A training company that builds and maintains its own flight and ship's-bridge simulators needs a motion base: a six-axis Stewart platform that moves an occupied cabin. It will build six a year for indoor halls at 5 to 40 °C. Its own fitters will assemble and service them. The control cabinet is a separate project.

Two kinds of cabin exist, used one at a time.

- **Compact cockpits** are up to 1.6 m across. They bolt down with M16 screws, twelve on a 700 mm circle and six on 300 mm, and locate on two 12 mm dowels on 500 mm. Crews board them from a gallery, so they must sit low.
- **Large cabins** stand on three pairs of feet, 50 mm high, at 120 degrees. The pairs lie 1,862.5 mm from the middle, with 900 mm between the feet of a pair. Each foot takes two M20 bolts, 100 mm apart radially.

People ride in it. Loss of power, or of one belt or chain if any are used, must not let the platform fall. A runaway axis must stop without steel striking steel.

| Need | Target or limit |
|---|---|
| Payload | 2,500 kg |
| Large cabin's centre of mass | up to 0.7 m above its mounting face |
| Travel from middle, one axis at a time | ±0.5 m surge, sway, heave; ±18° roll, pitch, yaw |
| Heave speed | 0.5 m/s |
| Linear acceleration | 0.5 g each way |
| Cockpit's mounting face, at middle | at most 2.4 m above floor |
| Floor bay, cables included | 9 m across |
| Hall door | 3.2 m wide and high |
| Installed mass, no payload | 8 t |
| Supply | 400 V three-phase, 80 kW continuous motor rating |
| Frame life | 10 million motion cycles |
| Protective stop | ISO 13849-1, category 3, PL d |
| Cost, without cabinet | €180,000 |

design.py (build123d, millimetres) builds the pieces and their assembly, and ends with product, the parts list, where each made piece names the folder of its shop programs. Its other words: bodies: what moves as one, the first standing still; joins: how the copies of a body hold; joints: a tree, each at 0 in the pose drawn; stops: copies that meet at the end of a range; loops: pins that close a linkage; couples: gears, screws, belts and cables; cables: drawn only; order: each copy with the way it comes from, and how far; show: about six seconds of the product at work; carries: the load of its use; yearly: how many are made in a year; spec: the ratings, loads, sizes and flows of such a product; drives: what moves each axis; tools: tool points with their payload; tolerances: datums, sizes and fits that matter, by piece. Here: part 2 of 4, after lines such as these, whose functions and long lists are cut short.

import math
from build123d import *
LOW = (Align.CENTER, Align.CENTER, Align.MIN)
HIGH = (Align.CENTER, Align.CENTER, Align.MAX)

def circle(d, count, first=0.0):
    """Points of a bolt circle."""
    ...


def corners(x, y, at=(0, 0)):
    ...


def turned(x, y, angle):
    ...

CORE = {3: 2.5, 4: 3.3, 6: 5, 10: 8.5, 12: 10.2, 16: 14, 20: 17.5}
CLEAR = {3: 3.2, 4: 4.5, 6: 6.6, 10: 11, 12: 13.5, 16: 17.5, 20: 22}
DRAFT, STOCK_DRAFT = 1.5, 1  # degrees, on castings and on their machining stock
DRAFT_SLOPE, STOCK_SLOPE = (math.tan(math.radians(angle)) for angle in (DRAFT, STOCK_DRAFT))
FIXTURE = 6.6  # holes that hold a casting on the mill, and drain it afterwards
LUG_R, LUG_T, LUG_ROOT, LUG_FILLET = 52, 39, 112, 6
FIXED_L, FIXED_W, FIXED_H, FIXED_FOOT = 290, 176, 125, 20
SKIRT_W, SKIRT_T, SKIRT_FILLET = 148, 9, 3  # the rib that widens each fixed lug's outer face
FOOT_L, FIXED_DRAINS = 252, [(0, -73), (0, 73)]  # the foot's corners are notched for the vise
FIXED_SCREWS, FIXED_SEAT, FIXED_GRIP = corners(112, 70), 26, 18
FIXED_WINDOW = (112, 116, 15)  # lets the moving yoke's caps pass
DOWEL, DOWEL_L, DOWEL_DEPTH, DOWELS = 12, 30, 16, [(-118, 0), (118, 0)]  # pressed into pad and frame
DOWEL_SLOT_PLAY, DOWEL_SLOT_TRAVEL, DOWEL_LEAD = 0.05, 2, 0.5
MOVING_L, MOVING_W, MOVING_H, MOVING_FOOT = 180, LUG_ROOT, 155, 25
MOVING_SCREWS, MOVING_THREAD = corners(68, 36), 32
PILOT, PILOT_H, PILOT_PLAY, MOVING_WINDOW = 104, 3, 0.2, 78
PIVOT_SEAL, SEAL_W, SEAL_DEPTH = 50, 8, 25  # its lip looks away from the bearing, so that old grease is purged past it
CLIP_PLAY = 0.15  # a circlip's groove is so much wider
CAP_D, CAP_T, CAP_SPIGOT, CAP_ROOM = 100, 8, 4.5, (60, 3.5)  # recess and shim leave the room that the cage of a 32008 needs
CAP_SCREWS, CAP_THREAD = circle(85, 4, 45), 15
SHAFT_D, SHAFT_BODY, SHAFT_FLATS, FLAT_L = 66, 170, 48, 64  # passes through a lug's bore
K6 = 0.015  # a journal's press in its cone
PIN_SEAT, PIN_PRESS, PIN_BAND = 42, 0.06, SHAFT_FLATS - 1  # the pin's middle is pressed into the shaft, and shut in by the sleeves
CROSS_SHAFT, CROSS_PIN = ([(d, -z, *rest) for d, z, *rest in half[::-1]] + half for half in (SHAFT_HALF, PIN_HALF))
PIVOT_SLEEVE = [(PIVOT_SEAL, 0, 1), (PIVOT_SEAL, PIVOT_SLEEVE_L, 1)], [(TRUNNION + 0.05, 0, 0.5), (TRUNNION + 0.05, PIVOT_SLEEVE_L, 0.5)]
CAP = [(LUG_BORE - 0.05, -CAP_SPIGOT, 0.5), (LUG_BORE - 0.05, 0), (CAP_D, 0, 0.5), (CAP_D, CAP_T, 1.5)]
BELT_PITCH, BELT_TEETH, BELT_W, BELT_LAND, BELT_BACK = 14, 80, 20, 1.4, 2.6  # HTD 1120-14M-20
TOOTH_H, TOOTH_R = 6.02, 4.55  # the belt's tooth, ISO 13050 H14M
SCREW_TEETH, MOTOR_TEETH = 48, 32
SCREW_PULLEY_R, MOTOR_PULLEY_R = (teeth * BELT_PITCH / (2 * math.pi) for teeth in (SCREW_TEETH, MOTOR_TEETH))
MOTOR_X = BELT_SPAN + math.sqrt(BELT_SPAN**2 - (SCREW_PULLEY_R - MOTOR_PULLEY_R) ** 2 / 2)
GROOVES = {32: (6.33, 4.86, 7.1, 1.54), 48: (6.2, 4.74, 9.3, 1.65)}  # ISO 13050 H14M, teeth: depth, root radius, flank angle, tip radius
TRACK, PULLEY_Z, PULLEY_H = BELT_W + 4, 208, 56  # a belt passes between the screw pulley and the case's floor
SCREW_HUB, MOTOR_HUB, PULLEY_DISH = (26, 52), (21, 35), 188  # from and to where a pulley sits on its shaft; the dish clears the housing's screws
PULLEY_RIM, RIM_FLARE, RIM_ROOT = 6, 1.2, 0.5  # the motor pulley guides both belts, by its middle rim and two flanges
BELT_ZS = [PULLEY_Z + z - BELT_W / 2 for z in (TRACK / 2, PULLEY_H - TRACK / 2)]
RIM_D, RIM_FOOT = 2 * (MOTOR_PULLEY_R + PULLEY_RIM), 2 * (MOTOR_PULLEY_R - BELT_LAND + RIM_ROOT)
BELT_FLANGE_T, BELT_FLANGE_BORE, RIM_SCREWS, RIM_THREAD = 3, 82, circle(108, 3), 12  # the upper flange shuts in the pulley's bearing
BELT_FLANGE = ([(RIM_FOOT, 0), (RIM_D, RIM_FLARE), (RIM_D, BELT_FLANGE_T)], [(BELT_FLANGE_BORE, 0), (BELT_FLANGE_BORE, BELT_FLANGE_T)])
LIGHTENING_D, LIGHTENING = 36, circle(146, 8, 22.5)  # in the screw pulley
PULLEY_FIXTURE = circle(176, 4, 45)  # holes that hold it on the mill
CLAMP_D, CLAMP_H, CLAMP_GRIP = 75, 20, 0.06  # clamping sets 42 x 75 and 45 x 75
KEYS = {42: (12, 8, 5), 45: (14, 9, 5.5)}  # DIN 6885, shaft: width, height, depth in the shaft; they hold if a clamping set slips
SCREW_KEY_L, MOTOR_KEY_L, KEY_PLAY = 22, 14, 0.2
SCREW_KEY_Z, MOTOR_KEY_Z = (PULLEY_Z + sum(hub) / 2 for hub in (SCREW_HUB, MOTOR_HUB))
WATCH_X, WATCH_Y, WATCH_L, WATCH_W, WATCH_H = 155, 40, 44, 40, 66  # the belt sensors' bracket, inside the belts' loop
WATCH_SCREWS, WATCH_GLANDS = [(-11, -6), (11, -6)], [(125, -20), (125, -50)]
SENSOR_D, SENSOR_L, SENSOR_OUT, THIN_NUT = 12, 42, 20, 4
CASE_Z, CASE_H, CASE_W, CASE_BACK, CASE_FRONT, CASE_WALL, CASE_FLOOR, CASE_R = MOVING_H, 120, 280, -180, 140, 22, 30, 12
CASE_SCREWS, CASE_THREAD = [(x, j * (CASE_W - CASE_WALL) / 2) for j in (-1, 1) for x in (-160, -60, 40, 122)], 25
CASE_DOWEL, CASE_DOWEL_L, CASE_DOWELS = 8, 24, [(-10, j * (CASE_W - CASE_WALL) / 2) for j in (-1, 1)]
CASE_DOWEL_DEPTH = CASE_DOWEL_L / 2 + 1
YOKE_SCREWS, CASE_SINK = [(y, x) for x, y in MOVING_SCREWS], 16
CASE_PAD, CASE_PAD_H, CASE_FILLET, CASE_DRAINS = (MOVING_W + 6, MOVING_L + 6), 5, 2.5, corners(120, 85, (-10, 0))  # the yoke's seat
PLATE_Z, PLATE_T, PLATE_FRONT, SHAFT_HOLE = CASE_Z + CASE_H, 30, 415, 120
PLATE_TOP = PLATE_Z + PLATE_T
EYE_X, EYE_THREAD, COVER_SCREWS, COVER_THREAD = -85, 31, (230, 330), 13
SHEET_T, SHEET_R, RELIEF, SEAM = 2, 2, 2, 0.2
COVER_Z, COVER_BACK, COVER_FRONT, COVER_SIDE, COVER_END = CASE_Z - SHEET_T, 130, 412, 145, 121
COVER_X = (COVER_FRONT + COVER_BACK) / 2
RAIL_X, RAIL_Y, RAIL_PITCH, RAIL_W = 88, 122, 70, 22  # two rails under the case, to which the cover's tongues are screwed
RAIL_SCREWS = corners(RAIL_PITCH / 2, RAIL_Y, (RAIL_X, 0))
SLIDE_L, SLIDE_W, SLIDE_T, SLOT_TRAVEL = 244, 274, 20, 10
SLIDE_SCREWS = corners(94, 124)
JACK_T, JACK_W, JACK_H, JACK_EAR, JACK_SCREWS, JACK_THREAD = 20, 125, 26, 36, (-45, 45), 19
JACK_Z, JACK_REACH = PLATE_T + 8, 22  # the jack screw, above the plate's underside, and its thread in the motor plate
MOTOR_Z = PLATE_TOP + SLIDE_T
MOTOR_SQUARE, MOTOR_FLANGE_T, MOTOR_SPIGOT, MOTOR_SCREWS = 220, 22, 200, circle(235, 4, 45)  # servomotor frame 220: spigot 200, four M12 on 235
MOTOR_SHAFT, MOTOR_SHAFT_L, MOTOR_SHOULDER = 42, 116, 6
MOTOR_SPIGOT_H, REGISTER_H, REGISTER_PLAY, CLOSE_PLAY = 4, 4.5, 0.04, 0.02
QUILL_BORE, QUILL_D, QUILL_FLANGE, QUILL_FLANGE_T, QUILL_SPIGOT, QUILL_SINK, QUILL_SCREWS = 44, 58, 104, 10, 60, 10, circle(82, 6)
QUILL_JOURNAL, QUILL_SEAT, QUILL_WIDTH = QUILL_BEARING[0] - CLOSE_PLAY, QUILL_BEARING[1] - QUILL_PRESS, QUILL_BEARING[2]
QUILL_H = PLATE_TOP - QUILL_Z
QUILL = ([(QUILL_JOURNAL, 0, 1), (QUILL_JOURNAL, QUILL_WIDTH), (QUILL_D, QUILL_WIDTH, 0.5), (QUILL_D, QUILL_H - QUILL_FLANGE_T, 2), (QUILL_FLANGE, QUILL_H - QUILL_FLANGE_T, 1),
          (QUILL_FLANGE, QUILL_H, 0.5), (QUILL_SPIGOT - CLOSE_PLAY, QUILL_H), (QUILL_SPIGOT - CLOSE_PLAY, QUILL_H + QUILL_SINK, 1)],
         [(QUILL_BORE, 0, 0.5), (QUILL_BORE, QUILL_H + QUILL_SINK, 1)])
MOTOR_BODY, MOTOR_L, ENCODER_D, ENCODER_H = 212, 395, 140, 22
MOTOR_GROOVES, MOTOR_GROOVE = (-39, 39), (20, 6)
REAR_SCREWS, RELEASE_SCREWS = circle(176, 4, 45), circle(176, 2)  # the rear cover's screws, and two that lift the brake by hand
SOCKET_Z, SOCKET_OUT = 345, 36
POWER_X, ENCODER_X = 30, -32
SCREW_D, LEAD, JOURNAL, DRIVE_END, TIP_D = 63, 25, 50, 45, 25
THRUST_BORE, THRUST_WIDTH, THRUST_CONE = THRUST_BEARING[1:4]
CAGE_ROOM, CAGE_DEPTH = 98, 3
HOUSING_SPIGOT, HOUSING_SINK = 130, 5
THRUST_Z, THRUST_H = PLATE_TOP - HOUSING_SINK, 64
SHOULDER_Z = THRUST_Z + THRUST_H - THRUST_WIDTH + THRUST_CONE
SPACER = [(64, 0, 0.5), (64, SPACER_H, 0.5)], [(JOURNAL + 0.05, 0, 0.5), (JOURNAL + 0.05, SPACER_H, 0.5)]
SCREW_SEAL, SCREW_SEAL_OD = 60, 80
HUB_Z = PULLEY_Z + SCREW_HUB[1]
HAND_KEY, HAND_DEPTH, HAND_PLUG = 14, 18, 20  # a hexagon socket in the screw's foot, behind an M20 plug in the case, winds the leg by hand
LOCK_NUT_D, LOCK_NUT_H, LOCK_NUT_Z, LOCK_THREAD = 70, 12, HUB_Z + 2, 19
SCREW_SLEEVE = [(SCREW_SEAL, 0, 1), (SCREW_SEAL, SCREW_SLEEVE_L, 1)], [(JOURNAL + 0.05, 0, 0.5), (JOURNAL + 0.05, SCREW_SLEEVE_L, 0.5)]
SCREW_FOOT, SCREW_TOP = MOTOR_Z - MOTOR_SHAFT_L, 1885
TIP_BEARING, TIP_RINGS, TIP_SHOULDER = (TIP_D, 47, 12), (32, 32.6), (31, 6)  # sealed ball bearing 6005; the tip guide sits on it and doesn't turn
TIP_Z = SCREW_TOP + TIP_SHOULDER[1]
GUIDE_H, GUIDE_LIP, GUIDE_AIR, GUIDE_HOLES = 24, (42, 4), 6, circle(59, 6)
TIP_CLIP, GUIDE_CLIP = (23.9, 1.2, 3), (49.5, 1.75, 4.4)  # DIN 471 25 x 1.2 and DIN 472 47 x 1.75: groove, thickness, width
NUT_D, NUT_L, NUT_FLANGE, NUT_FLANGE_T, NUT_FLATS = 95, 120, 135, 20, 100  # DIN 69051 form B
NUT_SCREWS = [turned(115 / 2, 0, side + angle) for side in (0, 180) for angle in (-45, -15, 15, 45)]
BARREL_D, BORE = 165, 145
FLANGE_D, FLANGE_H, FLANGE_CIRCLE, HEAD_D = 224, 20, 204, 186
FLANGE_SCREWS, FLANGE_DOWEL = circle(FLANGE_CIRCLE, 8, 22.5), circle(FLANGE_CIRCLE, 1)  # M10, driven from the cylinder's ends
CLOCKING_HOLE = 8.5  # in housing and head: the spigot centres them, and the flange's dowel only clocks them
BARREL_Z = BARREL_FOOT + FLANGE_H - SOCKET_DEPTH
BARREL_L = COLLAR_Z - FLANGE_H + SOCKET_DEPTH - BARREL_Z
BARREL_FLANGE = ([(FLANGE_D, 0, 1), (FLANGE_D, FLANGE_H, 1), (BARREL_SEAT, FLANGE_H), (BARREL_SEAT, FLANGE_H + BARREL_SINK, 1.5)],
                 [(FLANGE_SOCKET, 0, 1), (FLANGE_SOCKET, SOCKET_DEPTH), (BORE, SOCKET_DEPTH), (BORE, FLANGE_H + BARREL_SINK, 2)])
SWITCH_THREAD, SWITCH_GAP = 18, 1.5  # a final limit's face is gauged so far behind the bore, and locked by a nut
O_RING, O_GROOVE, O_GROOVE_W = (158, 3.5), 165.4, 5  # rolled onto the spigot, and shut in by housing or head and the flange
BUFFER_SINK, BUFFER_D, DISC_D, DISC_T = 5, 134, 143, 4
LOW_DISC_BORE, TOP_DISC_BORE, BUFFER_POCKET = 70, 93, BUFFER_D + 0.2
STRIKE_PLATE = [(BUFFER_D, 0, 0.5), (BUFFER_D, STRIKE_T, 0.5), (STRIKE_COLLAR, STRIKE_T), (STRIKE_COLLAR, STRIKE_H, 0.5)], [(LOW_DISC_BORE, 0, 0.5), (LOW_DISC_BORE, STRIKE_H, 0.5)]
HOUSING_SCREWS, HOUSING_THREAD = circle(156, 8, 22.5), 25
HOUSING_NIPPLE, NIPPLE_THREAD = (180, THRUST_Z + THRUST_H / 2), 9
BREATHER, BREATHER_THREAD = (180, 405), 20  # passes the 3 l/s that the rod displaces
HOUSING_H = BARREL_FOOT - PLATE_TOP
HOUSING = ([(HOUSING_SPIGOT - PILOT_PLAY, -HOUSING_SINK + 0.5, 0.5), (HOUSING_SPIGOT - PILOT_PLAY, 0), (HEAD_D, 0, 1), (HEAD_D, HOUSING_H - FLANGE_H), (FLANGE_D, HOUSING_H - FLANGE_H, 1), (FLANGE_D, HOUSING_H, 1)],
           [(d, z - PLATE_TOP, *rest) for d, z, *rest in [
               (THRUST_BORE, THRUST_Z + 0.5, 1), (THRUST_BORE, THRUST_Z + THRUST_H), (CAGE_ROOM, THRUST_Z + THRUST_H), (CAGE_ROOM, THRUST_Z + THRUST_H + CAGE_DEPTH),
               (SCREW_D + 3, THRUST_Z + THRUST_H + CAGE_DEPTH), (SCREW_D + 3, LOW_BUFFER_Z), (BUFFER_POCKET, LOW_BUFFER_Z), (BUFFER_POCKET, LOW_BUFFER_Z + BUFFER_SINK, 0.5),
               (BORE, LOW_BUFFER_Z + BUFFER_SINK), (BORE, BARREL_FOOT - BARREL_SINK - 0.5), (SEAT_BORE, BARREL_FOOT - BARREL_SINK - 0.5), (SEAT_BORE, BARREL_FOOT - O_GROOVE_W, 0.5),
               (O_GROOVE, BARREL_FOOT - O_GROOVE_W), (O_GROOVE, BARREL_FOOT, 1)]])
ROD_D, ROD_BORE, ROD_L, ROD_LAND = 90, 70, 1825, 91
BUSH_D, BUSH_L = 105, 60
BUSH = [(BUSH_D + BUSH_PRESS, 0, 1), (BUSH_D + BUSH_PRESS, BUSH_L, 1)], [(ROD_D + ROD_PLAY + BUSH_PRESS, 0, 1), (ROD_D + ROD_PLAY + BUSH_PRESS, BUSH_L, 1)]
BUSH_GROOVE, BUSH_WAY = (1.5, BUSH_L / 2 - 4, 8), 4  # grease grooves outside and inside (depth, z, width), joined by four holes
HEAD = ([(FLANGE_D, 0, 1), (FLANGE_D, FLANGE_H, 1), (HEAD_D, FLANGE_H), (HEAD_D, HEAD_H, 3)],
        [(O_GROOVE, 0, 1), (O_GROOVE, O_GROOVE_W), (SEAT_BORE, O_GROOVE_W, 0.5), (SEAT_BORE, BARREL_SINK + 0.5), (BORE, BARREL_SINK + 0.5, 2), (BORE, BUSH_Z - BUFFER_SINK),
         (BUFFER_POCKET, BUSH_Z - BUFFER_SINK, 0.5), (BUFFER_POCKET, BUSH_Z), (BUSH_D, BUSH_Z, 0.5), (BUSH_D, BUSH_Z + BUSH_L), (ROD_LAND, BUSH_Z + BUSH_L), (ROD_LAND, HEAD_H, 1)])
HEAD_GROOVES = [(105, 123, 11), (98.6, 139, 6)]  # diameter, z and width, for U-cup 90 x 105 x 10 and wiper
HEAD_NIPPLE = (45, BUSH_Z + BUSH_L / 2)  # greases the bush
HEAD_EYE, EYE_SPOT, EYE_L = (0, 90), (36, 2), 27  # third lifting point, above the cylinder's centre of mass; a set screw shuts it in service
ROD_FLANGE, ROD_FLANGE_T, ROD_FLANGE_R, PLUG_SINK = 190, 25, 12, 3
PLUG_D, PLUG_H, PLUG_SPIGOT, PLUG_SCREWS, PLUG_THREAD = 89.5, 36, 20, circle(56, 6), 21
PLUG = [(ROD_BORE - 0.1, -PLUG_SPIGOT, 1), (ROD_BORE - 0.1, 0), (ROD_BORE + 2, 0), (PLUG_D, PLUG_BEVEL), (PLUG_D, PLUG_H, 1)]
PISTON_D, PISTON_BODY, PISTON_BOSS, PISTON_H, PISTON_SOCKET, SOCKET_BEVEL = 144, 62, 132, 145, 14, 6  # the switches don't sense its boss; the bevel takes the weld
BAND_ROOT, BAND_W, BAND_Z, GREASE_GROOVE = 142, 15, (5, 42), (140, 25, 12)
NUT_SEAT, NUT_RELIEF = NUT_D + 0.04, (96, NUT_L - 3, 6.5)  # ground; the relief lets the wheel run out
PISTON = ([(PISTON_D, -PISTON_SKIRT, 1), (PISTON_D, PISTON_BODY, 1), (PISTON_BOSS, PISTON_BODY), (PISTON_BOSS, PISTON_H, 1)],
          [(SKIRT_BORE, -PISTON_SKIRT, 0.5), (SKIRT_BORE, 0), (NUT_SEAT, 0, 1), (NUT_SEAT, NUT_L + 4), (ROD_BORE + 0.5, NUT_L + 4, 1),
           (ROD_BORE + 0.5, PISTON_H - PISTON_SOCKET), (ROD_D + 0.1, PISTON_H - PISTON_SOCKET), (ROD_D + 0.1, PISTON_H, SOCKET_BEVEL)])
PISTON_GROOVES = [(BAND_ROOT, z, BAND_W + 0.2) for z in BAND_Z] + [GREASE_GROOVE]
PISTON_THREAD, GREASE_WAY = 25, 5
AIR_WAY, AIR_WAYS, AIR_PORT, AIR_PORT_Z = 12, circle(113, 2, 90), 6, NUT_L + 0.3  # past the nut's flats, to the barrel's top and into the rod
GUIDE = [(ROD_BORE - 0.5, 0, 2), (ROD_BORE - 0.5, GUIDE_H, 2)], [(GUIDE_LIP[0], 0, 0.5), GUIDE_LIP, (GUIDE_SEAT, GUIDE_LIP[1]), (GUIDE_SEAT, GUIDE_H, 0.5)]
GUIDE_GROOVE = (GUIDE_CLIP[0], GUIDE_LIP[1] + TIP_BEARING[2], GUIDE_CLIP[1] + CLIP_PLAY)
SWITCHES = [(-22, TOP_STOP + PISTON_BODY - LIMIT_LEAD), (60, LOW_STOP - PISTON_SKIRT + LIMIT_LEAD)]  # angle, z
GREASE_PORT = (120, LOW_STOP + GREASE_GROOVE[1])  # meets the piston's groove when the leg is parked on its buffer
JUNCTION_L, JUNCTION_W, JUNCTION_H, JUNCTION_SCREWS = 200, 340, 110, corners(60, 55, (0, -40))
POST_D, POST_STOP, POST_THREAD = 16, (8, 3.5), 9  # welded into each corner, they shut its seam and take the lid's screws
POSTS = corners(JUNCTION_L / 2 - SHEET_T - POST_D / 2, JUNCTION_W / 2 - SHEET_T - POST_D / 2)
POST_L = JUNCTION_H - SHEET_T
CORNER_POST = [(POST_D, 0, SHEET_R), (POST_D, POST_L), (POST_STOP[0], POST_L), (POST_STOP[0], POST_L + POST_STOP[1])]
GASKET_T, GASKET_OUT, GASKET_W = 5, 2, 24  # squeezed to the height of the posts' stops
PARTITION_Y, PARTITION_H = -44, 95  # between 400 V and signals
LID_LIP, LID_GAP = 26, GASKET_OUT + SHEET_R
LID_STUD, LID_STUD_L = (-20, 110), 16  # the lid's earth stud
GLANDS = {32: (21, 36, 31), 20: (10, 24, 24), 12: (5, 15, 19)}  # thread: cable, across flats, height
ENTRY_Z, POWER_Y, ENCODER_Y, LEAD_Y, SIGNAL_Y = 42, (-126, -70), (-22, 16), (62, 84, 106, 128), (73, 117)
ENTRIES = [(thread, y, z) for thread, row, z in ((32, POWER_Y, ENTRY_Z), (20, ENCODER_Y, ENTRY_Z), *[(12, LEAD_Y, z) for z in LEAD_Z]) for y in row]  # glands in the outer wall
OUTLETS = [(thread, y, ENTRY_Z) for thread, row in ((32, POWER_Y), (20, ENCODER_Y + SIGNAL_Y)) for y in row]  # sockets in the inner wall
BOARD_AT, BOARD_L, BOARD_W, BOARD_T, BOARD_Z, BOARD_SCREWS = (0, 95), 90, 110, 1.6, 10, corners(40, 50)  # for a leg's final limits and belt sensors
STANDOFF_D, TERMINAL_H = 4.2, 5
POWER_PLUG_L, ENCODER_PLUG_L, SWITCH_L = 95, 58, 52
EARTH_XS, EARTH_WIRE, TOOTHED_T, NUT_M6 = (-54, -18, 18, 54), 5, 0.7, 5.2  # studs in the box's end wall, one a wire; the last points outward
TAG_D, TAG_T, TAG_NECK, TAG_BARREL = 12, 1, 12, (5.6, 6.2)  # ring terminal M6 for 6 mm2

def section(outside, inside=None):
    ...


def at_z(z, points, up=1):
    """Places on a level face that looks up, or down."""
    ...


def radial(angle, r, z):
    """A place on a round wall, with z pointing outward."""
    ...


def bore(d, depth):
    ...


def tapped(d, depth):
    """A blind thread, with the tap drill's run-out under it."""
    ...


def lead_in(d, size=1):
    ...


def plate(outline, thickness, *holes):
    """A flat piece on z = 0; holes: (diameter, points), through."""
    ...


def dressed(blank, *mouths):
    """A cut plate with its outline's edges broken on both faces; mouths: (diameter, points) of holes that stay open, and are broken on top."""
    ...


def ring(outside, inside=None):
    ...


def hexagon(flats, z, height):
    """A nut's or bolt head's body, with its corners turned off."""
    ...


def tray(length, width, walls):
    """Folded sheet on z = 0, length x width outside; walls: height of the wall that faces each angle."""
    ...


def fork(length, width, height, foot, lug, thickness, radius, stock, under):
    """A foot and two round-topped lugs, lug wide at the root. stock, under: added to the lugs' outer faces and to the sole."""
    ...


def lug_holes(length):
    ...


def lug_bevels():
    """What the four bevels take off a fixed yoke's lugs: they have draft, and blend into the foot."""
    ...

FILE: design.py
def fixed_blank(stock=0):
    with BuildPart() as casting:
        add(fork(FIXED_L, SKIRT_W, FIXED_H, FIXED_FOOT, LUG_ROOT, LUG_T, LUG_FILLET, stock, stock))
        add(lug_bevels(), mode=Mode.SUBTRACT)
        add(fork(FIXED_L, SKIRT_W, FIXED_H, FIXED_FOOT, SKIRT_W, SKIRT_T, SKIRT_FILLET, stock, stock))
        with BuildSketch(Plane.XY.offset(-FIXED_H - stock)):
            RectangleRounded(*[size + k * stock * DRAFT_SLOPE for size, k in ((FOOT_L, 2), (FIXED_W, 2), (LUG_FILLET, 1))])
        extrude(amount=FIXED_FOOT + stock, taper=DRAFT)
        with BuildSketch(Plane.XY.offset(-FIXED_H - stock)):
            RectangleRounded(*[size - k * stock * DRAFT_SLOPE for size, k in zip(FIXED_WINDOW, (2, 2, 1))])
        extrude(amount=FIXED_FOOT + stock + 1, taper=-DRAFT, mode=Mode.SUBTRACT)
    return casting.part


def moving_blank(stock=0):
    depth = MOVING_FOOT + LUG_FILLET + stock
    with BuildPart() as casting:
        add(fork(MOVING_L, MOVING_W, MOVING_H, MOVING_FOOT, LUG_ROOT, LUG_T, LUG_FILLET, stock, stock and stock + PILOT_H))
        if not stock:
            revolve(section([(PILOT - PILOT_PLAY, -MOVING_H - PILOT_H, 0.5), (PILOT - PILOT_PLAY, -MOVING_H)]), Axis.Z)
        with Locations((0, 0, -MOVING_H + MOVING_FOOT + LUG_FILLET)):
            Cone(MOVING_WINDOW / 2 - (depth + PILOT_H) * DRAFT_SLOPE, MOVING_WINDOW / 2, depth + PILOT_H, align=HIGH, mode=Mode.SUBTRACT)
    return casting.part


def make_fixed_yoke():
    with BuildPart() as yoke:
        add(fixed_blank())
        lug_holes(FIXED_L)
        with at_z(FIXED_FOOT - FIXED_H + LUG_FILLET, FIXED_SCREWS):
            bore(FIXED_SEAT, FIXED_FOOT + LUG_FILLET - FIXED_GRIP)
            bore(CLEAR[16], FIXED_FOOT + LUG_FILLET)
        with at_z(-FIXED_H, DOWELS[:1], -1):
            bore(DOWEL, DOWEL_DEPTH)
        with BuildSketch(Plane.XY.offset(-FIXED_H)):
            with Locations(DOWELS[1]):
                SlotCenterToCenter(DOWEL_SLOT_TRAVEL, DOWEL + DOWEL_SLOT_PLAY)
        extrude(amount=DOWEL_DEPTH, mode=Mode.SUBTRACT)
        mouths = yoke.faces().sort_by(Axis.Z)[0].inner_wires()
        chamfer([edge for at in DOWELS for edge in mouths.sort_by_distance((*at, -FIXED_H))[0].edges()], DOWEL_LEAD)
        with at_z(-FIXED_H, FIXED_DRAINS, -1):
            bore(FIXTURE, FIXED_FOOT)
    return yoke.part


def make_moving_yoke():
    with BuildPart() as yoke:
        add(moving_blank())
        lug_holes(MOVING_L)
        with at_z(-MOVING_H, MOVING_SCREWS, -1):
            tapped(16, MOVING_THREAD)
    return yoke.part


def make_cross_shaft():
    with BuildPart() as shaft:
        revolve(section(CROSS_SHAFT), Axis.Z)
        with Locations(radial(0, SHAFT_FLATS / 2, 0), radial(180, SHAFT_FLATS / 2, 0)):
            Box(FLAT_L, SHAFT_D, SHAFT_D, align=LOW, mode=Mode.SUBTRACT)
            bore(PIN_SEAT, SHAFT_FLATS / 2)
            lead_in(PIN_SEAT, 0.5)
    return shaft.part


def make_cross_pin():
    return ring(CROSS_PIN)


def make_pivot_sleeve():
    return ring(*PIVOT_SLEEVE)


def make_bearing_cap():
    with BuildPart() as cap:
        revolve(section(CAP), Axis.Z)
        with at_z(-CAP_SPIGOT, [(0, 0)], -1):
            bore(*CAP_ROOM)
            bore(6, CAP_SPIGOT + CAP_T)
        with at_z(CAP_T, CAP_SCREWS):
            bore(CLEAR[6], CAP_T)
    return cap.part


# ---------------------------------------------------------------- belt drive
def case_blank(stock=0):
    """The case's outside, with its rim on z = CASE_H. stock: added to the rim and to the yoke's seat."""
    grow = stock * DRAFT_SLOPE
    with BuildPart() as blank:
        with BuildSketch(Plane.XY.offset(CASE_H + stock)):
            with Locations(((CASE_FRONT + CASE_BACK) / 2, 0)):
                RectangleRounded(CASE_FRONT - CASE_BACK + 2 * grow, CASE_W + 2 * grow, CASE_R / 2 + grow)
        extrude(amount=CASE_PAD_H - CASE_H - stock, taper=DRAFT)
        with BuildSketch(Plane.XY.offset(CASE_PAD_H)):
            RectangleRounded(*CASE_PAD, CASE_R)
            with Locations((RAIL_X, -RAIL_Y), (RAIL_X, RAIL_Y)):
                SlotCenterToCenter(RAIL_PITCH, RAIL_W)
        extrude(amount=-CASE_PAD_H - stock, taper=DRAFT)
        fillet(blank.faces().filter_by(Plane.XY).group_by(Axis.Z)[1][0].inner_wires().edges(), CASE_FILLET)
    return blank.part


def case_room(stock=0):
    """The belt's room, which runs out of the case toward the motor."""
    grow = stock * DRAFT_SLOPE
    with BuildPart() as room:
        with BuildSketch(Plane.XY.offset(CASE_H + stock)):
            with Locations((CASE_BACK + CASE_WALL - grow, 0)):
                RectangleRounded(CASE_FRONT - CASE_BACK + CASE_WALL + 2 * grow, CASE_W - 2 * CASE_WALL + 2 * grow, 2 * CASE_R + grow, align=(Align.MIN, Align.CENTER))
        extrude(amount=CASE_FLOOR - CASE_H - stock, taper=DRAFT)
        fillet(room.faces().sort_by(Axis.Z)[0].edges(), LUG_FILLET)
    return room.part


def make_belt_case():
    with BuildPart() as case:
        add(case_blank())
        add(case_room(), mode=Mode.SUBTRACT)
        with at_z(CASE_FLOOR, CASE_DRAINS):
            bore(FIXTURE, CASE_FLOOR)
        with at_z(CASE_H, CASE_SCREWS):
            tapped(10, CASE_THREAD)
        with at_z(CASE_H, CASE_DOWELS):
            bore(CASE_DOWEL, CASE_DOWEL_DEPTH)
        with at_z(CASE_FLOOR, YOKE_SCREWS):
            bore(FIXED_SEAT, CASE_SINK)
            bore(CLEAR[16], CASE_FLOOR)
        with at_z(0, [(0, 0)], -1):
            bore(PILOT, PILOT_H + 1)
            lead_in(PILOT, 0.5)
            bore(HAND_PLUG, CASE_FLOOR)
        with at_z(0, RAIL_SCREWS, -1):
            tapped(6, COVER_THREAD)
    return case.part


TONGUE_HOLES = [(x - COVER_X, y) for x, y in RAIL_SCREWS]


def cover_tongues():
    """They run on from the cover's floor."""
    with BuildSketch() as tongues:
        with Locations(*[(RAIL_X - COVER_X + RAIL_W / 2, j * RAIL_Y) for j in (-1, 1)]):
            SlotCenterToCenter(RAIL_PITCH + RAIL_W, RAIL_W)
    return tongues.sketch


def make_belt_cover():
    with BuildPart() as cover:
        add(tray(COVER_FRONT - COVER_BACK, CASE_W + 2 * SHEET_T, {0: COVER_END, 90: COVER_SIDE, 270: COVER_SIDE}))
        extrude(cover_tongues(), SHEET_T)
        with at_z(SHEET_T, TONGUE_HOLES):
            bore(CLEAR[6], SHEET_T)
        for x in COVER_SCREWS:
            with Locations(Pos(x - COVER_X, 0, PLATE_Z + PLATE_T / 3 - COVER_Z) * Rot(90, 0, 0)):
                Cylinder(CLEAR[6] / 2, 2 * CASE_W, mode=Mode.SUBTRACT)
    return cover.part


PLATE_OUTLINE = [(CASE_BACK, -CASE_W / 2), (PLATE_FRONT, -CASE_W / 2), (PLATE_FRONT, CASE_W / 2), (CASE_BACK, CASE_W / 2)]
PLATE_M12 = [(x + MOTOR_X, y) for x, y in SLIDE_SCREWS]
PLATE_STEPS = [(HOUSING_SPIGOT, HOUSING_SINK), (CAGE_ROOM, HOUSING_SINK + CAGE_DEPTH), (SCREW_SEAL_OD, PLATE_T)]  # diameter, depth
WATCH_PLACE = Pos(WATCH_X, WATCH_Y - WATCH_W / 2, PLATE_Z) * Rot(0, 180, 0)
PLATE_M6 = [(WATCH_X - x, WATCH_Y - WATCH_W / 2 + y) for x, y in WATCH_SCREWS]
SENSOR_DROPS = [PLATE_Z - z - BELT_W / 2 for z in BELT_ZS]


def edge_place(x, side, z):
    """A place on the bearing plate's long edge, with z pointing outward."""
    return Pos(x, side * CASE_W / 2, z) * Rot(-90 * side, 0, 0)


def end_place(x, y, z):
    return Pos(x, y, z) * Rot(0, 90, 0)


def make_bearing_plate():
    with BuildPart() as piece:
        add(plate(PLATE_OUTLINE, PLATE_T, (CLEAR[10], CASE_SCREWS), (CASE_DOWEL, CASE_DOWELS[:1]), (FIXTURE, CASE_DOWELS[1:]), (CLEAR[12], HOUSING_SCREWS), (12, PLATE_M12 + WATCH_GLANDS), (SHAFT_HOLE, [(MOTOR_X, 0)])))
        fillet(piece.edges().filter_by(Axis.Z).group_by(Axis.X)[0], CASE_R / 2)
        with at_z(PLATE_T, [(0, 0)]):
            for d, depth in PLATE_STEPS:
                bore(d, depth)
            lead_in(HOUSING_SPIGOT, 0.5)
        with at_z(PLATE_T - HOUSING_SINK - CAGE_DEPTH, [(0, 0)]):
            lead_in(SCREW_SEAL_OD)
        with Locations(*[edge_place(EYE_X, j, PLATE_T / 2) for j in (-1, 1)]):
            tapped(16, EYE_THREAD)
        with Locations(*[edge_place(x, j, PLATE_T / 3) for j in (-1, 1) for x in COVER_SCREWS]):
            tapped(6, COVER_THREAD)
        with Locations(*[end_place(PLATE_FRONT, y, PLATE_T / 2) for y in JACK_SCREWS]):
            tapped(10, JACK_THREAD)
        with at_z(0, PLATE_M6, -1):
            tapped(6, COVER_THREAD)
        with BuildSketch():
            with Locations(CASE_DOWELS[1]):
                SlotCenterToCenter(DOWEL_SLOT_TRAVEL, CASE_DOWEL + DOWEL_SLOT_PLAY, rotation=90)
        extrude(amount=CASE_DOWEL_DEPTH, mode=Mode.SUBTRACT)
        mouths = piece.faces().sort_by(Axis.Z)[0].inner_wires()
        chamfer([edge for at in CASE_DOWELS for edge in mouths.sort_by_distance((*at, 0))[0].edges()], DOWEL_LEAD)
    return dressed(piece.part)


def sensor_place(drop):
    """On the bracket's outer face, with z toward the belt."""
    return Pos(0, WATCH_W / 2, drop) * Rot(-90, 0, 0)


def make_sensor_bracket():
    with BuildPart() as bracket:
        add(tray(WATCH_L, WATCH_W, {90: WATCH_H}))
        with at_z(SHEET_T, WATCH_SCREWS):
            bore(CLEAR[6], SHEET_T)
        with Locations(*[sensor_place(drop) for drop in SENSOR_DROPS]):
            bore(SENSOR_D + 0.3, SHEET_T)
    return bracket.part


def make_motor_plate():
    """The motor's register and the quill's seat are ground in line."""
    with BuildPart() as piece:
        with BuildSketch():
            RectangleRounded(SLIDE_L, SLIDE_W, CASE_R / 2)
            Circle(QUILL_SPIGOT / 2, mode=Mode.SUBTRACT)
            for d, points in ((12, MOTOR_SCREWS), (6, QUILL_SCREWS)):
                with Locations(*points):
                    Circle(d / 2, mode=Mode.SUBTRACT)
            with Locations(*SLIDE_SCREWS):
                SlotCenterToCenter(SLOT_TRAVEL, CLEAR[12], mode=Mode.SUBTRACT)
        extrude(amount=SLIDE_T)
        with at_z(SLIDE_T, [(0, 0)]):
            bore(MOTOR_SPIGOT, REGISTER_H)
            lead_in(MOTOR_SPIGOT, 0.5)
        with Locations(end_place(SLIDE_L / 2, 0, JACK_Z - PLATE_T)):
            tapped(10, JACK_REACH)
    return piece.part


JACK_HOLES = [(PLATE_T / 2, y) for y in JACK_SCREWS] + [(JACK_Z, 0)]  # height above the plate's underside, y


def make_jack_block():
    """A bar across the plate's end, with a round-topped ear for the jack screw."""
    with BuildPart() as block:
        with BuildSketch():
            with Locations((PLATE_T / 2, 0)):
                Rectangle(JACK_H, JACK_W)
                Rectangle(JACK_Z - PLATE_T / 2, JACK_EAR, align=(Align.MIN, Align.CENTER))
            with Locations((JACK_Z, 0)):
                Circle(JACK_EAR / 2)
            with Locations(*JACK_HOLES):
                Circle(CLEAR[10] / 2, mode=Mode.SUBTRACT)
        extrude(amount=JACK_T)
    return block.part


def pulley_bore(shaft, hub, *recess):
    """The clamping set goes in from below; the recess lies above the hub."""
    return [(CLAMP_D, 0, 1), (CLAMP_D, hub[0]), (shaft + 0.03, hub[0]), (shaft + 0.03, hub[1], 1), *recess]


SCREW_PULLEY_BORE = pulley_bore(DRIVE_END, SCREW_HUB, (PULLEY_DISH, SCREW_HUB[1]), (PULLEY_DISH, PULLEY_H, 0.5))
MOTOR_PULLEY_BORE = pulley_bore(MOTOR_SHAFT, MOTOR_HUB, (BELT_FLANGE_BORE, MOTOR_HUB[1]), (BELT_FLANGE_BORE, PULLEY_H - QUILL_WIDTH), (QUILL_SEAT, PULLEY_H - QUILL_WIDTH), (QUILL_SEAT, PULLEY_H, 1))
MIDDLE_RIM = [(RIM_FOOT, TRACK), (RIM_D, TRACK + RIM_FLARE), (RIM_D, PULLEY_H - TRACK - RIM_FLARE), (RIM_FOOT, PULLEY_H - TRACK)]


def tooth_outline(radius, teeth, offset=0):
    """A pulley's outline, counter-clockwise, as arcs of three points and lines of two: root, flank, rounding, tip, rounding, flank. offset moves it outward."""
    depth, root_r, angle, tip_r = GROOVES[teeth]
    tip, pitch = radius - BELT_LAND, 360 / teeth
    seat, along, across = Vector(tip - depth + root_r, 0), Vector(turned(1, 0, angle)), Vector(turned(0, 1, angle))
    aside = seat.dot(across) + root_r + tip_r
    centre = aside * across + math.sqrt((tip - tip_r) ** 2 - aside**2) * along  # of the rounding
    foot, up = tuple(seat + (root_r - offset) * across)[:2], centre.normalized()
    flank, crown, land = (tuple(centre + (tip_r + offset) * toward)[:2] for toward in (-across, (up - across).normalized(), up))
    other = lambda p: turned(p[0], -p[1], pitch)
    edges = [((foot[0], -foot[1]), (tip - depth + offset, 0), foot), (foot, flank), (flank, crown, land),
             (land, turned(tip + offset, 0, pitch / 2), other(land)), (other(land), other(crown), other(flank)), (other(flank), other(foot))]
    return [[turned(*p, k * pitch) for p in edge] for k in range(teeth) for edge in edges]


def keyway(shaft):
    """Its width, and how far it reaches from the axis, in a hub."""
    width, height, depth = KEYS[shaft]
    return width + KEY_PLAY, shaft / 2 + height - depth + KEY_PLAY


def toothed_wheel(radius, teeth, shaft, inside):
    width, top = keyway(shaft)
    with BuildPart() as wheel:
        with BuildSketch():
            with BuildLine():
                for edge in tooth_outline(radius, teeth):
                    (Line if len(edge) == 2 else ThreePointArc)(*edge)
            make_face()
        extrude(amount=PULLEY_H)
        revolve(section([(2 * radius, 0), (2 * radius, PULLEY_H)], inside), Axis.Z, mode=Mode.INTERSECT)
        Box(top, width, PULLEY_H, align=(Align.MIN, Align.CENTER, Align.MIN), mode=Mode.SUBTRACT)
    return wheel.part

def make_screw_pulley():
    with BuildPart() as pulley:
        add(toothed_wheel(SCREW_PULLEY_R, SCREW_TEETH, DRIVE_END, SCREW_PULLEY_BORE))
        with at_z(PULLEY_H, LIGHTENING):
            bore(LIGHTENING_D, PULLEY_H)
        with at_z(PULLEY_H, PULLEY_FIXTURE):
            bore(FIXTURE, PULLEY_H)
    return pulley.part


def make_motor_pulley():
    with BuildPart() as pulley:
        add(toothed_wheel(MOTOR_PULLEY_R, MOTOR_TEETH, MOTOR_SHAFT, MOTOR_PULLEY_BORE))
        revolve(section(MIDDLE_RIM, [(BELT_FLANGE_BORE, TRACK), (BELT_FLANGE_BORE, PULLEY_H - TRACK)]), Axis.Z)
        for z, up in ((0, -1), (PULLEY_H, 1)):
            with at_z(z, RIM_SCREWS, up):
                tapped(6, RIM_THREAD)
    return pulley.part


def make_belt_flange():
    with BuildPart() as flange:
        revolve(section(*BELT_FLANGE), Axis.Z)
        with at_z(BELT_FLANGE_T, RIM_SCREWS):
            bore(CLEAR[6], BELT_FLANGE_T)
    return flange.part


def make_pulley_quill():
    with BuildPart() as quill:
        revolve(section(*QUILL), Axis.Z)
        with at_z(QUILL_H, QUILL_SCREWS):
            bore(CLEAR[6], QUILL_FLANGE_T)
    return quill.part


# ---------------------------------------------------------------- cylinder
def housing_port(angle, z):
    return radial(angle, HEAD_D / 2, z - PLATE_TOP)


def flange_holes(top, screw, dowel):
    for size, points in ((screw, FLANGE_SCREWS), (dowel, FLANGE_DOWEL)):
        with at_z(top, points):
            bore(size, FLANGE_H)


def groove(outside, inside, z, width):
    revolve(section([(outside, z), (outside, z + width)], [(inside, z), (inside, z + width)]), Axis.Z, mode=Mode.SUBTRACT)


def make_bearing_housing():
    with BuildPart() as housing:
        revolve(section(*HOUSING), Axis.Z)
        flange_holes(HOUSING_H, CLEAR[10], CLOCKING_HOLE)
        with at_z(0, HOUSING_SCREWS, -1):
            tapped(12, HOUSING_THREAD)
        with Locations(housing_port(*HOUSING_NIPPLE)):
            bore(6, NIPPLE_THREAD)
            bore(CORE[6], (HEAD_D - THRUST_BORE) / 2 + 2)
        with Locations(housing_port(*BREATHER)):
            bore(BREATHER_THREAD, (HEAD_D - BORE) / 2 + 2)
    return housing.part


def make_thrust_spacer():
    return ring(*SPACER)


def make_screw_sleeve():
    return ring(*SCREW_SLEEVE)


def make_barrel():
    with BuildPart() as barrel:
        add(tube(BARREL_D, BORE, BARREL_L))
        for d, (angle, z) in [(SWITCH_THREAD, place) for place in SWITCHES] + [(6, GREASE_PORT)]:
            with Locations(radial(angle, BARREL_D / 2, z - BARREL_Z)):
                bore(d, BARREL_D / 4)
    return barrel.part


def make_barrel_flange():
    with BuildPart() as flange:
        revolve(section(*BARREL_FLANGE), Axis.Z)
        flange_holes(FLANGE_H, 10, CASE_DOWEL)
    return flange.part


def make_head():
    with BuildPart() as head:
        revolve(section(*HEAD), Axis.Z)
        for d, z, width in HEAD_GROOVES:
            with at_z(z + width, [(0, 0)]):
                bore(d, width)
        flange_holes(FLANGE_H, CLEAR[10], CLOCKING_HOLE)
        with Locations(radial(HEAD_NIPPLE[0], HEAD_D / 2, HEAD_NIPPLE[1])):
            bore(6, NIPPLE_THREAD)
            bore(CORE[6], (HEAD_D - BUSH_D) / 2 + 2)
        with Locations(radial(HEAD_EYE[0], HEAD_D / 2, HEAD_EYE[1])):
            bore(*EYE_SPOT)
            tapped(16, EYE_SPOT[1] + EYE_L)
    return head.part


def make_rod_bush():
    depth, z, width = BUSH_GROOVE
    with BuildPart() as bush:
        revolve(section(*BUSH), Axis.Z)
        groove(BUSH_D + 2, BUSH_D - 2 * depth, z, width)
        groove(ROD_D + 2 * depth, ROD_D - 2, z, width)
        with Locations(*[radial(90 * k, BUSH_D / 2, BUSH_L / 2) for k in range(4)]):
            bore(BUSH_WAY, BUSH_D / 4)
    return bush.part


def make_lower_disc():
    return tube(DISC_D, LOW_DISC_BORE, DISC_T)


def make_upper_disc():
    return tube(DISC_D, TOP_DISC_BORE, DISC_T)


def make_strike_plate():
    return ring(*STRIKE_PLATE)


def make_piston():
    with BuildPart() as piston:
        revolve(section(*PISTON), Axis.Z)
        for size in PISTON_GROOVES:
            groove(PISTON_D + 2, *size)
        groove(NUT_RELIEF[0], NUT_D - 2, *NUT_RELIEF[1:])
        with at_z(0, NUT_SCREWS, -1):
            tapped(12, PISTON_THREAD)
        with Locations(radial(0, PISTON_D / 2, GREASE_GROOVE[1] + GREASE_GROOVE[2] / 2)):
            bore(GREASE_WAY, PISTON_D / 4)
        with at_z(PISTON_H, AIR_WAYS):
            bore(AIR_WAY, PISTON_H)
        with Locations(*[radial(angle, PISTON_D / 2, AIR_PORT_Z) for angle in (90, 270)]):
            bore(AIR_PORT, PISTON_D / 2)
    return piston.part


def make_rod():
    return tube(ROD_D, ROD_BORE, ROD_L)


def make_rod_plug():
    with BuildPart() as plug:
        revolve(section(PLUG), Axis.Z)
        with at_z(PLUG_H, PLUG_SCREWS):
            tapped(10, PLUG_THREAD)
    return plug.part


def make_rod_flange():
    with BuildPart() as flange:
        with BuildSketch():
            RectangleRounded(ROD_FLANGE, ROD_FLANGE, ROD_FLANGE_R)
        extrude(amount=ROD_FLANGE_T)
        with at_z(ROD_FLANGE_T, [(0, 0)]):
            bore(PILOT, PILOT_H + 1)
            lead_in(PILOT, 0.5)
        with at_z(0, [(0, 0)], -1):
            bore(PLUG_D + PILOT_PLAY, PLUG_SINK)
            lead_in(PLUG_D + PILOT_PLAY, 0.5)
        for d, points in ((CLEAR[10], PLUG_SCREWS), (CLEAR[16], YOKE_SCREWS)):
            with at_z(ROD_FLANGE_T, points):
                bore(d, ROD_FLANGE_T)
    return flange.part


def make_tip_guide():
    with BuildPart() as guide:
        revolve(section(*GUIDE), Axis.Z)
        groove(GUIDE_GROOVE[0], GUIDE_LIP[0], *GUIDE_GROOVE[1:])
        with at_z(GUIDE_H, GUIDE_HOLES):
            bore(GUIDE_AIR, GUIDE_H)
    return guide.part


# ---------------------------------------------------------------- junction box
STANDOFFS = [(x + BOARD_AT[0], y + BOARD_AT[1]) for x, y in BOARD_SCREWS]
LID_L, LID_W = (size + 2 * (SHEET_T + LID_GAP) for size in (JUNCTION_L, JUNCTION_W))
LID_TOP = JUNCTION_H + POST_STOP[1] + SHEET_T
LID_PLACE = Pos(0, 0, LID_TOP) * Rot(180, 0, 0)


def entry_place(y, z):
    return end_place(JUNCTION_L / 2, y, z)


def outlet_place(y, z):
    return Rot(0, 0, 180) * entry_place(-y, z)


def earth_place(x):
    """On the end wall, with z pointing outward and x upward."""
    return Pos(x, -JUNCTION_W / 2, ENTRY_Z) * Rot(90, 0, 0) * Rot(0, 0, 90)


def make_junction_box():
    with BuildPart() as box:
        add(tray(JUNCTION_L, JUNCTION_W, dict.fromkeys((0, 90, 180, 270), JUNCTION_H)))
        for d, points in ((CLEAR[6], JUNCTION_SCREWS), (STANDOFF_D, STANDOFFS)):
            with at_z(SHEET_T, points):
                bore(d, SHEET_T)
        for place, holes in ((entry_place, ENTRIES), (outlet_place, OUTLETS)):
            for thread, y, z in holes:
                with Locations(place(y, z)):
                    bore(thread + 0.3, SHEET_T)
        with Locations(*[earth_place(x) for x in EARTH_XS]):
            bore(CLEAR[6], SHEET_T)
    return box.part


def make_corner_post():
    with BuildPart() as post:
        revolve(section(CORNER_POST), Axis.Z)
        with at_z(POST_L + POST_STOP[1], [(0, 0)]):
            tapped(4, POST_THREAD)
    return post.part


def make_partition():
    half, nip = JUNCTION_L / 2 - SHEET_T - SEAM, SHEET_R
    return plate([(nip - half, 0), (half - nip, 0), (half, nip), (half, PARTITION_H), (-half, PARTITION_H), (-half, nip)], SHEET_T)


def make_junction_lid():
    with BuildPart() as lid:
        add(tray(LID_L, LID_W, dict.fromkeys((0, 90, 180, 270), LID_LIP)))
        for d, points in ((CLEAR[4], POSTS), (6, [LID_STUD])):
            with at_z(SHEET_T, points):
                bore(d, SHEET_T)
    return lid.part


def make_lid_gasket():
    """As cut: the box's rim and posts stand into it."""
    length, width = (size + 2 * GASKET_OUT for size in (JUNCTION_L, JUNCTION_W))
    with BuildPart() as gasket:
        with BuildSketch():
            RectangleRounded(length, width, GASKET_OUT)
            RectangleRounded(length - 2 * GASKET_W, width - 2 * GASKET_W, GASKET_W / 2, mode=Mode.SUBTRACT)
            with Locations(*POSTS):
                Circle(POST_STOP[0] / 2, mode=Mode.SUBTRACT)
        extrude(amount=GASKET_T)
    return gasket.part


def make_limit_board():
    return plate(corners(BOARD_L / 2, BOARD_W / 2), BOARD_T, (CLEAR[3], BOARD_SCREWS))


# ---------------------------------------------------------------- bought parts
def make_servomotor():
    """The flange's face is z = 0. Brake and encoder lie in the rear housing; the sockets face -y."""
    with BuildPart() as motor:
        with BuildSketch():
            RectangleRounded(MOTOR_SQUARE, MOTOR_SQUARE, 20)
        extrude(amount=MOTOR_FLANGE_T)
        Cylinder((MOTOR_SPIGOT - REGISTER_PLAY) / 2, MOTOR_SPIGOT_H, align=HIGH)
        with BuildSketch(Plane.XY.offset(MOTOR_FLANGE_T)):
            Rectangle(MOTOR_BODY, MOTOR_BODY)
            with Locations(*corners(MOTOR_BODY / 2, MOTOR_BODY / 2)):  # flutes for the flange screws
                RectangleRounded(72, 72, 14, mode=Mode.SUBTRACT)
            with Locations(*[Rot(0, 0, 90 * k) * Pos(x, MOTOR_BODY / 2) for k in range(4) for x in MOTOR_GROOVES]):
                Rectangle(MOTOR_GROOVE[0], 2 * MOTOR_GROOVE[1], mode=Mode.SUBTRACT)
        extrude(amount=MOTOR_L - MOTOR_FLANGE_T)
        chamfer(motor.faces().sort_by(Axis.Z)[-1].edges(), 4)
        for screw, points in ((socket_screw(10, 10), REAR_SCREWS), (hex_bolt(10, 10), RELEASE_SCREWS)):
            with at_z(MOTOR_L, points):
                add(screw)
        revolve(section([(ENCODER_D, MOTOR_L), (ENCODER_D, MOTOR_L + ENCODER_H, 5)]), Axis.Z)
        with Locations((0, -MOTOR_BODY / 2, SOCKET_Z)):
            Box(124, 2 * (SOCKET_OUT - 16), 70)
        for x, d in ((POWER_X, 40), (ENCODER_X, 23)):
            with Locations(motor_socket(x)):
                Cylinder(d / 2, 16, align=HIGH)
        with at_z(MOTOR_FLANGE_T, MOTOR_SCREWS):
            bore(CLEAR[12], MOTOR_FLANGE_T)
        with at_z(-MOTOR_SPIGOT_H, [(0, 0)], -1):
            bore(MOTOR_SHAFT + 8.1, 104.05)
    return motor.part


def motor_socket(x):
    return Pos(x, -MOTOR_BODY / 2 - SOCKET_OUT, SOCKET_Z) * Rot(90, 0, 0)


def parallel_key(shaft):
    """About the shaft's axis, on its +x side."""
    width, height, depth = KEYS[shaft]
    with BuildPart() as piece:
        with BuildSketch(Plane.YZ.offset(shaft / 2 - depth)):
            if shaft == MOTOR_SHAFT:
                Rectangle(width, MOTOR_KEY_L)
            else:
                SlotOverall(SCREW_KEY_L, width, rotation=90)
        extrude(amount=height)
    return piece.part


def make_motor_shaft():
    with BuildPart() as shaft:
        revolve(section([(MOTOR_SHAFT, -MOTOR_SHAFT_L, 1), (MOTOR_SHAFT, -MOTOR_SHOULDER), (MOTOR_SHAFT + 8, -MOTOR_SHOULDER), (MOTOR_SHAFT + 8, 100)]), Axis.Z)
        with Locations((0, 0, MOTOR_KEY_Z - MOTOR_Z)):
            add(parallel_key(MOTOR_SHAFT), mode=Mode.SUBTRACT)
    return shaft.part


def make_ball_screw():
    clip, (root, thickness, _) = TIP_Z + TIP_BEARING[2], TIP_CLIP
    with BuildPart() as screw:
        revolve(section([(DRIVE_END, SCREW_FOOT, 1), (DRIVE_END, HUB_Z), (JOURNAL, HUB_Z, 1), (JOURNAL, THRUST_Z - 5), (JOURNAL + K6, THRUST_Z), (JOURNAL + K6, SHOULDER_Z),
                         (SCREW_D, SHOULDER_Z), (SCREW_D, SCREW_TOP, 2), (TIP_SHOULDER[0], SCREW_TOP), (TIP_SHOULDER[0], TIP_Z), (TIP_D + K6, TIP_Z), (TIP_D + K6, clip),
                         (root, clip), (root, clip + thickness + CLIP_PLAY), (TIP_D, clip + thickness + CLIP_PLAY), (TIP_D, clip + 5, 1)]), Axis.Z)
        with Locations((0, 0, SCREW_KEY_Z)):
            add(parallel_key(DRIVE_END), mode=Mode.SUBTRACT)
        with BuildSketch(Plane.XY.offset(SCREW_FOOT)):
            RegularPolygon(HAND_KEY / 2, 6, major_radius=False)
        extrude(amount=HAND_DEPTH, mode=Mode.SUBTRACT)
    return screw.part


def make_ball_nut():
    with BuildPart() as nut:
        revolve(section([(NUT_FLANGE, -NUT_FLANGE_T, 1), (NUT_FLANGE, 0), (NUT_D, 0), (NUT_D, NUT_L, 1)], [(SCREW_D + 0.2, -NUT_FLANGE_T), (SCREW_D + 0.2, NUT_L)]), Axis.Z)
        Box(NUT_FLANGE, NUT_FLATS, 2 * NUT_L, mode=Mode.INTERSECT)
        with at_z(0, NUT_SCREWS):
            bore(CLEAR[12], NUT_FLANGE_T)
        with Locations(radial(0, NUT_D / 2, GREASE_GROOVE[1] + GREASE_GROOVE[2] / 2)):
            bore(GREASE_WAY, NUT_D / 4)
    return nut.part


def belt_point(s, out):
    """The point s along half the pitch line from the far side of the screw pulley, and out from it."""
    lean = math.asin((SCREW_PULLEY_R - MOTOR_PULLEY_R) / MOTOR_X)
    wrap, run = SCREW_PULLEY_R * (math.pi / 2 + lean), MOTOR_X * math.cos(lean)
    if s < wrap:
        return turned(SCREW_PULLEY_R + out, 0, 180 - math.degrees(s / SCREW_PULLEY_R))
    if s < wrap + run:
        return turned(s - wrap, SCREW_PULLEY_R + out, -math.degrees(lean))
    x, y = turned(MOTOR_PULLEY_R + out, 0, math.degrees((BELT_TEETH * BELT_PITCH / 2 - s) / MOTOR_PULLEY_R))
    return MOTOR_X + x, y


def wrap(big, small, span):
    """What a band encloses round two circles, the smaller one span along x."""
    lean = math.degrees(math.asin((big - small) / span))
    (x1, y1), (x2, y2) = turned(0, big, -lean), turned(0, small, -lean)
    with BuildSketch() as sketch:
        with BuildLine():
            ThreePointArc((x1, y1), (-big, 0), (x1, -y1))
            Line((x1, -y1), (span + x2, -y2))
            ThreePointArc((span + x2, -y2), (span + small, 0), (span + x2, y2))
            Line((span + x2, y2), (x1, y1))
        make_face()
    return sketch.sketch


def make_belt():
    teeth = [belt_point(k * BELT_PITCH, TOOTH_R - TOOTH_H - BELT_LAND) for k in range(BELT_TEETH // 2 + 1)]
    with BuildPart() as belt:
        with BuildSketch():
            for out, mode in ((BELT_BACK, Mode.ADD), (-BELT_LAND, Mode.SUBTRACT)):
                add(wrap(SCREW_PULLEY_R + out, MOTOR_PULLEY_R + out, MOTOR_X), mode=mode)
            with Locations(*teeth, *[(x, -y) for x, y in teeth[1:-1]]):
                Circle(TOOTH_R)
        extrude(amount=BELT_W)
    return belt.part


def clamping_set(shaft):
    """Slit taper rings that eight screws spread between shaft and hub, as tightened."""
    outside, inside = CLAMP_D + CLAMP_GRIP, shaft - CLAMP_GRIP
    with BuildPart() as clamp:
        revolve(section([(outside, 0, 0.5), (outside, CLAMP_H, 0.5)], [(inside, 0, 0.5), (inside, CLAMP_H, 0.5)]), Axis.Z)
        Box(CLAMP_D, 1.5, CLAMP_H, align=(Align.MIN, Align.CENTER, Align.MIN), mode=Mode.SUBTRACT)
        with Locations(*circle((CLAMP_D + shaft) / 2, 8, 22.5)):
            Cylinder(5, 6, align=HIGH)
    return clamp.part


def bearing_cup(d, outside, width, cone, cup):
    """Its back is z = 0."""
    wall = (outside - d) / 2
    return ring([(outside, 0, 1), (outside, cup)], [(outside - 0.8 * wall, 0), (outside - 0.8 * wall + 0.47 * cup, cup)])


def bearing_cone(d, outside, width, cone, cup):
    wall, front = (outside - d) / 2, width - cone
    track = lambda z: outside - 0.8 * wall + 0.47 * z - 0.04
    return ring([(d + 0.5 * wall, front), (d + 0.5 * wall, front + 2), (track(front + 2), front + 2), (track(cup), cup), (track(cup), width - 3), (d + 0.8 * wall, width - 3), (d + 0.8 * wall, width)], [(d, front), (d, width, 1)])


def shaft_seal(d, outside):
    """As moulded, 0.3 over its seat and 0.6 under its shaft. The open side, with the lip, looks toward +z."""
    return ring([(outside - 1, 0), (outside + 0.3, 0.8), (outside + 0.3, SEAL_W), (outside - 4, SEAL_W), (outside - 4, 2.2), (d + 5, 2.2), (d + 5, SEAL_W - 0.5)],
                [(d + 3.5, 0), (d + 3, 2.2), (d - 0.6, 5.8), (d + 3, SEAL_W - 0.5)])


def make_rod_seal():
    """As moulded: its lips stand into the rod and the groove."""
    d = HEAD_GROOVES[0][0]
    return ring([(ROD_D + 1, 0), (ROD_D + 4.5, 0), ((ROD_D + d) / 2, 4.5), (d - 4.5, 0), (d - 1, 0), (d + 1, 2), (d - 0.6, 10)], [(ROD_D - 1, 2), (ROD_D + 0.6, 10)])


def make_wiper():
    d, z, width = HEAD_GROOVES[1]
    return ring([(d, 0), (d, width - 0.2)], [(ROD_D + 2, 0), (ROD_D + 2, 3), (ROD_D - 0.8, width - 0.2)])


def make_o_ring():
    with BuildPart() as o_ring:
        Torus(sum(O_RING) / 2, O_RING[1] / 2)
    return o_ring.part


def buffer(inside, height):
    return ring([(BUFFER_D, 0, 1), (BUFFER_D, height, 1)], [(inside, 0), (inside, height)])


def make_guide_band():
    with BuildPart() as band:
        revolve(section([(BORE - 0.1, 0), (BORE - 0.1, BAND_W)], [(BAND_ROOT, 0), (BAND_ROOT, BAND_W)]), Axis.Z)
        Box(BORE, 6, BAND_W, align=(Align.MAX, Align.CENTER, Align.MIN), mode=Mode.SUBTRACT)  # split, to open over the piston
    return band.part


def make_lock_nut():
    with BuildPart() as nut:
        revolve(section([(LOCK_NUT_D, 0, 2), (LOCK_NUT_D, LOCK_NUT_H)], [(JOURNAL, 0), (JOURNAL, LOCK_NUT_H)]), Axis.Z)
        with PolarLocations(LOCK_NUT_D / 2, 4):
            Box(5, 6, LOCK_NUT_H, align=LOW, mode=Mode.SUBTRACT)
    return nut.part


def circlip(root, thickness, width, side):
    """Seated in a groove of that root diameter, with its gap toward -y. side: 1 on a shaft, -1 in a bore."""
    edges = [((0, 0), root / 2), ((0, side * width / 4), root / 2 + side * 0.75 * width)][::-side]
    lugs = [turned(0, -root / 2 - side * 0.6 * width, j * 16) for j in (-1, 1)]
    with BuildPart() as clip:
        with BuildSketch():
            for (centre, r), mode in zip(edges, (Mode.ADD, Mode.SUBTRACT)):
                with Locations(centre):
                    Circle(r, mode=mode)
            with Locations(*lugs):
                Circle(0.55 * width)
                Circle(0.25 * width, mode=Mode.SUBTRACT)
            Rectangle(2 * abs(lugs[0][0]) - width, root, align=(Align.CENTER, Align.MAX), mode=Mode.SUBTRACT)
        extrude(amount=thickness)
    return clip.part


def make_grease_nipple():
    with BuildPart() as nipple:
        revolve(section([(6, -5.5, 0.6), (6, 3), (4.9, 4.4), (4.9, 5.8), (6.5, 6.8), (6.5, 7.9), (3.2, 10.5)]), Axis.Z)
        add(hexagon(7, 0, 3))
    return nipple.part


def make_breather():
    """Flat, with a sintered disc in its head."""
    with BuildPart() as breather:
        revolve(section([(BREATHER_THREAD, -12, 1), (BREATHER_THREAD, 7.5, 0.5)]), Axis.Z)
        add(hexagon(24, 0, 7))
        with at_z(-12, [(0, 0)], -1):
            bore(15, 16)
    return breather.part


SWITCH_NOSE = (BARREL_D - BORE) / 2 - SWITCH_GAP


def make_limit_switch():
    """z = 0 lies in the barrel's outside."""
    return ring([(SWITCH_THREAD, -SWITCH_NOSE, 0.5), (SWITCH_THREAD, 14), (22, 14), (22, 42, 2), (9, 42), (8, SWITCH_L)])


def make_belt_sensor():
    """z = 0 lies in its bracket's outer face; the lead leaves at the back."""
    return ring([(SENSOR_D, SENSOR_OUT - SENSOR_L, 0.5), (SENSOR_D, SENSOR_OUT, 0.5)])


def make_ring_terminal():
    """The wire leaves along +x."""
    barrel, length = TAG_BARREL
    with BuildPart() as terminal:
        with BuildSketch():
            Circle(TAG_D / 2)
            Rectangle(TAG_NECK + TAG_T, 0.85 * barrel, align=(Align.MIN, Align.CENTER))
            Circle(6.4 / 2, mode=Mode.SUBTRACT)
        extrude(amount=TAG_T)
        with BuildSketch(Plane.YZ.offset(TAG_NECK)):
            with Locations((0, barrel / 2)):
                Circle(barrel / 2)
                Circle(barrel / 2 - 1.1 * TAG_T, mode=Mode.SUBTRACT)
        extrude(amount=length)
    return terminal.part


def make_eye_bolt():
    with BuildPart() as bolt:
        revolve(section([(16, -EYE_L, 1.2), (16, 0), (35, 0), (35, 5.4), (8, 12)]), Axis.Z)
        with Locations(Location((0, 0, 30.5), (90, 0, 0))):
            Torus(24.5, 7)
    return bolt.part


def cable_plug(thread, outside, length, cable):
    """Keyed round plug; its coupling nut runs 10 onto the socket, whose face is z = 0."""
    return ring([(outside, -10, 1), (outside, 18, 1), (outside - 6, 18), (outside - 6, length - 14), (cable + 8, length - 10), (cable + 8, length, 1)], [(thread, -10), (thread, 0), (0, 0), (0, length)])


def panel_socket(thread, mount):
    with BuildPart() as socket:
        revolve(section([(mount, -10, 0.7), (mount, 0), (thread, 0), (thread, 24, 1)]), Axis.Z)
        add(hexagon(thread + 4, 0, 5))
        with at_z(24, [(0, 0)]):
            bore(thread - 5, 14)
        with Locations((thread / 2 - 3, 0, 17)):  # key
            Box(3, 3, 14)
    return socket.part


def gland(thread):
    cable, flats, height = GLANDS[thread]
    with BuildPart() as piece:
        revolve(section([(thread, -8, 0.7), (thread, 0), (flats - 2, 0), (flats - 2, height, 0.12 * flats)]), Axis.Z)
        add(hexagon(flats, 0, 0.24 * height))
        add(hexagon(flats, 0.3 * height, 0.34 * height))
        with at_z(height, [(0, 0)]):
            bore(cable + 0.2, height + 8)
    return piece.part


def nut(d, flats, height):
    with BuildPart() as piece:
        add(hexagon(flats, 0, height))
        with at_z(height, [(0, 0)]):
            bore(d, height)
    return piece.part


def socket_screw(d, length):
    head, key = {6: (10, 5), 10: (16, 8), 12: (18, 10), 16: (24, 14)}[d]
    with BuildPart() as screw:
        revolve(section([(d, -length, 0.6), (d, 0), (head, 0), (head, d, 0.09 * d)]), Axis.Z)
        with BuildSketch(Plane.XY.offset(d)):
            RegularPolygon(key / 2, 6, major_radius=False)
        extrude(amount=-0.55 * d, mode=Mode.SUBTRACT)
    return screw.part
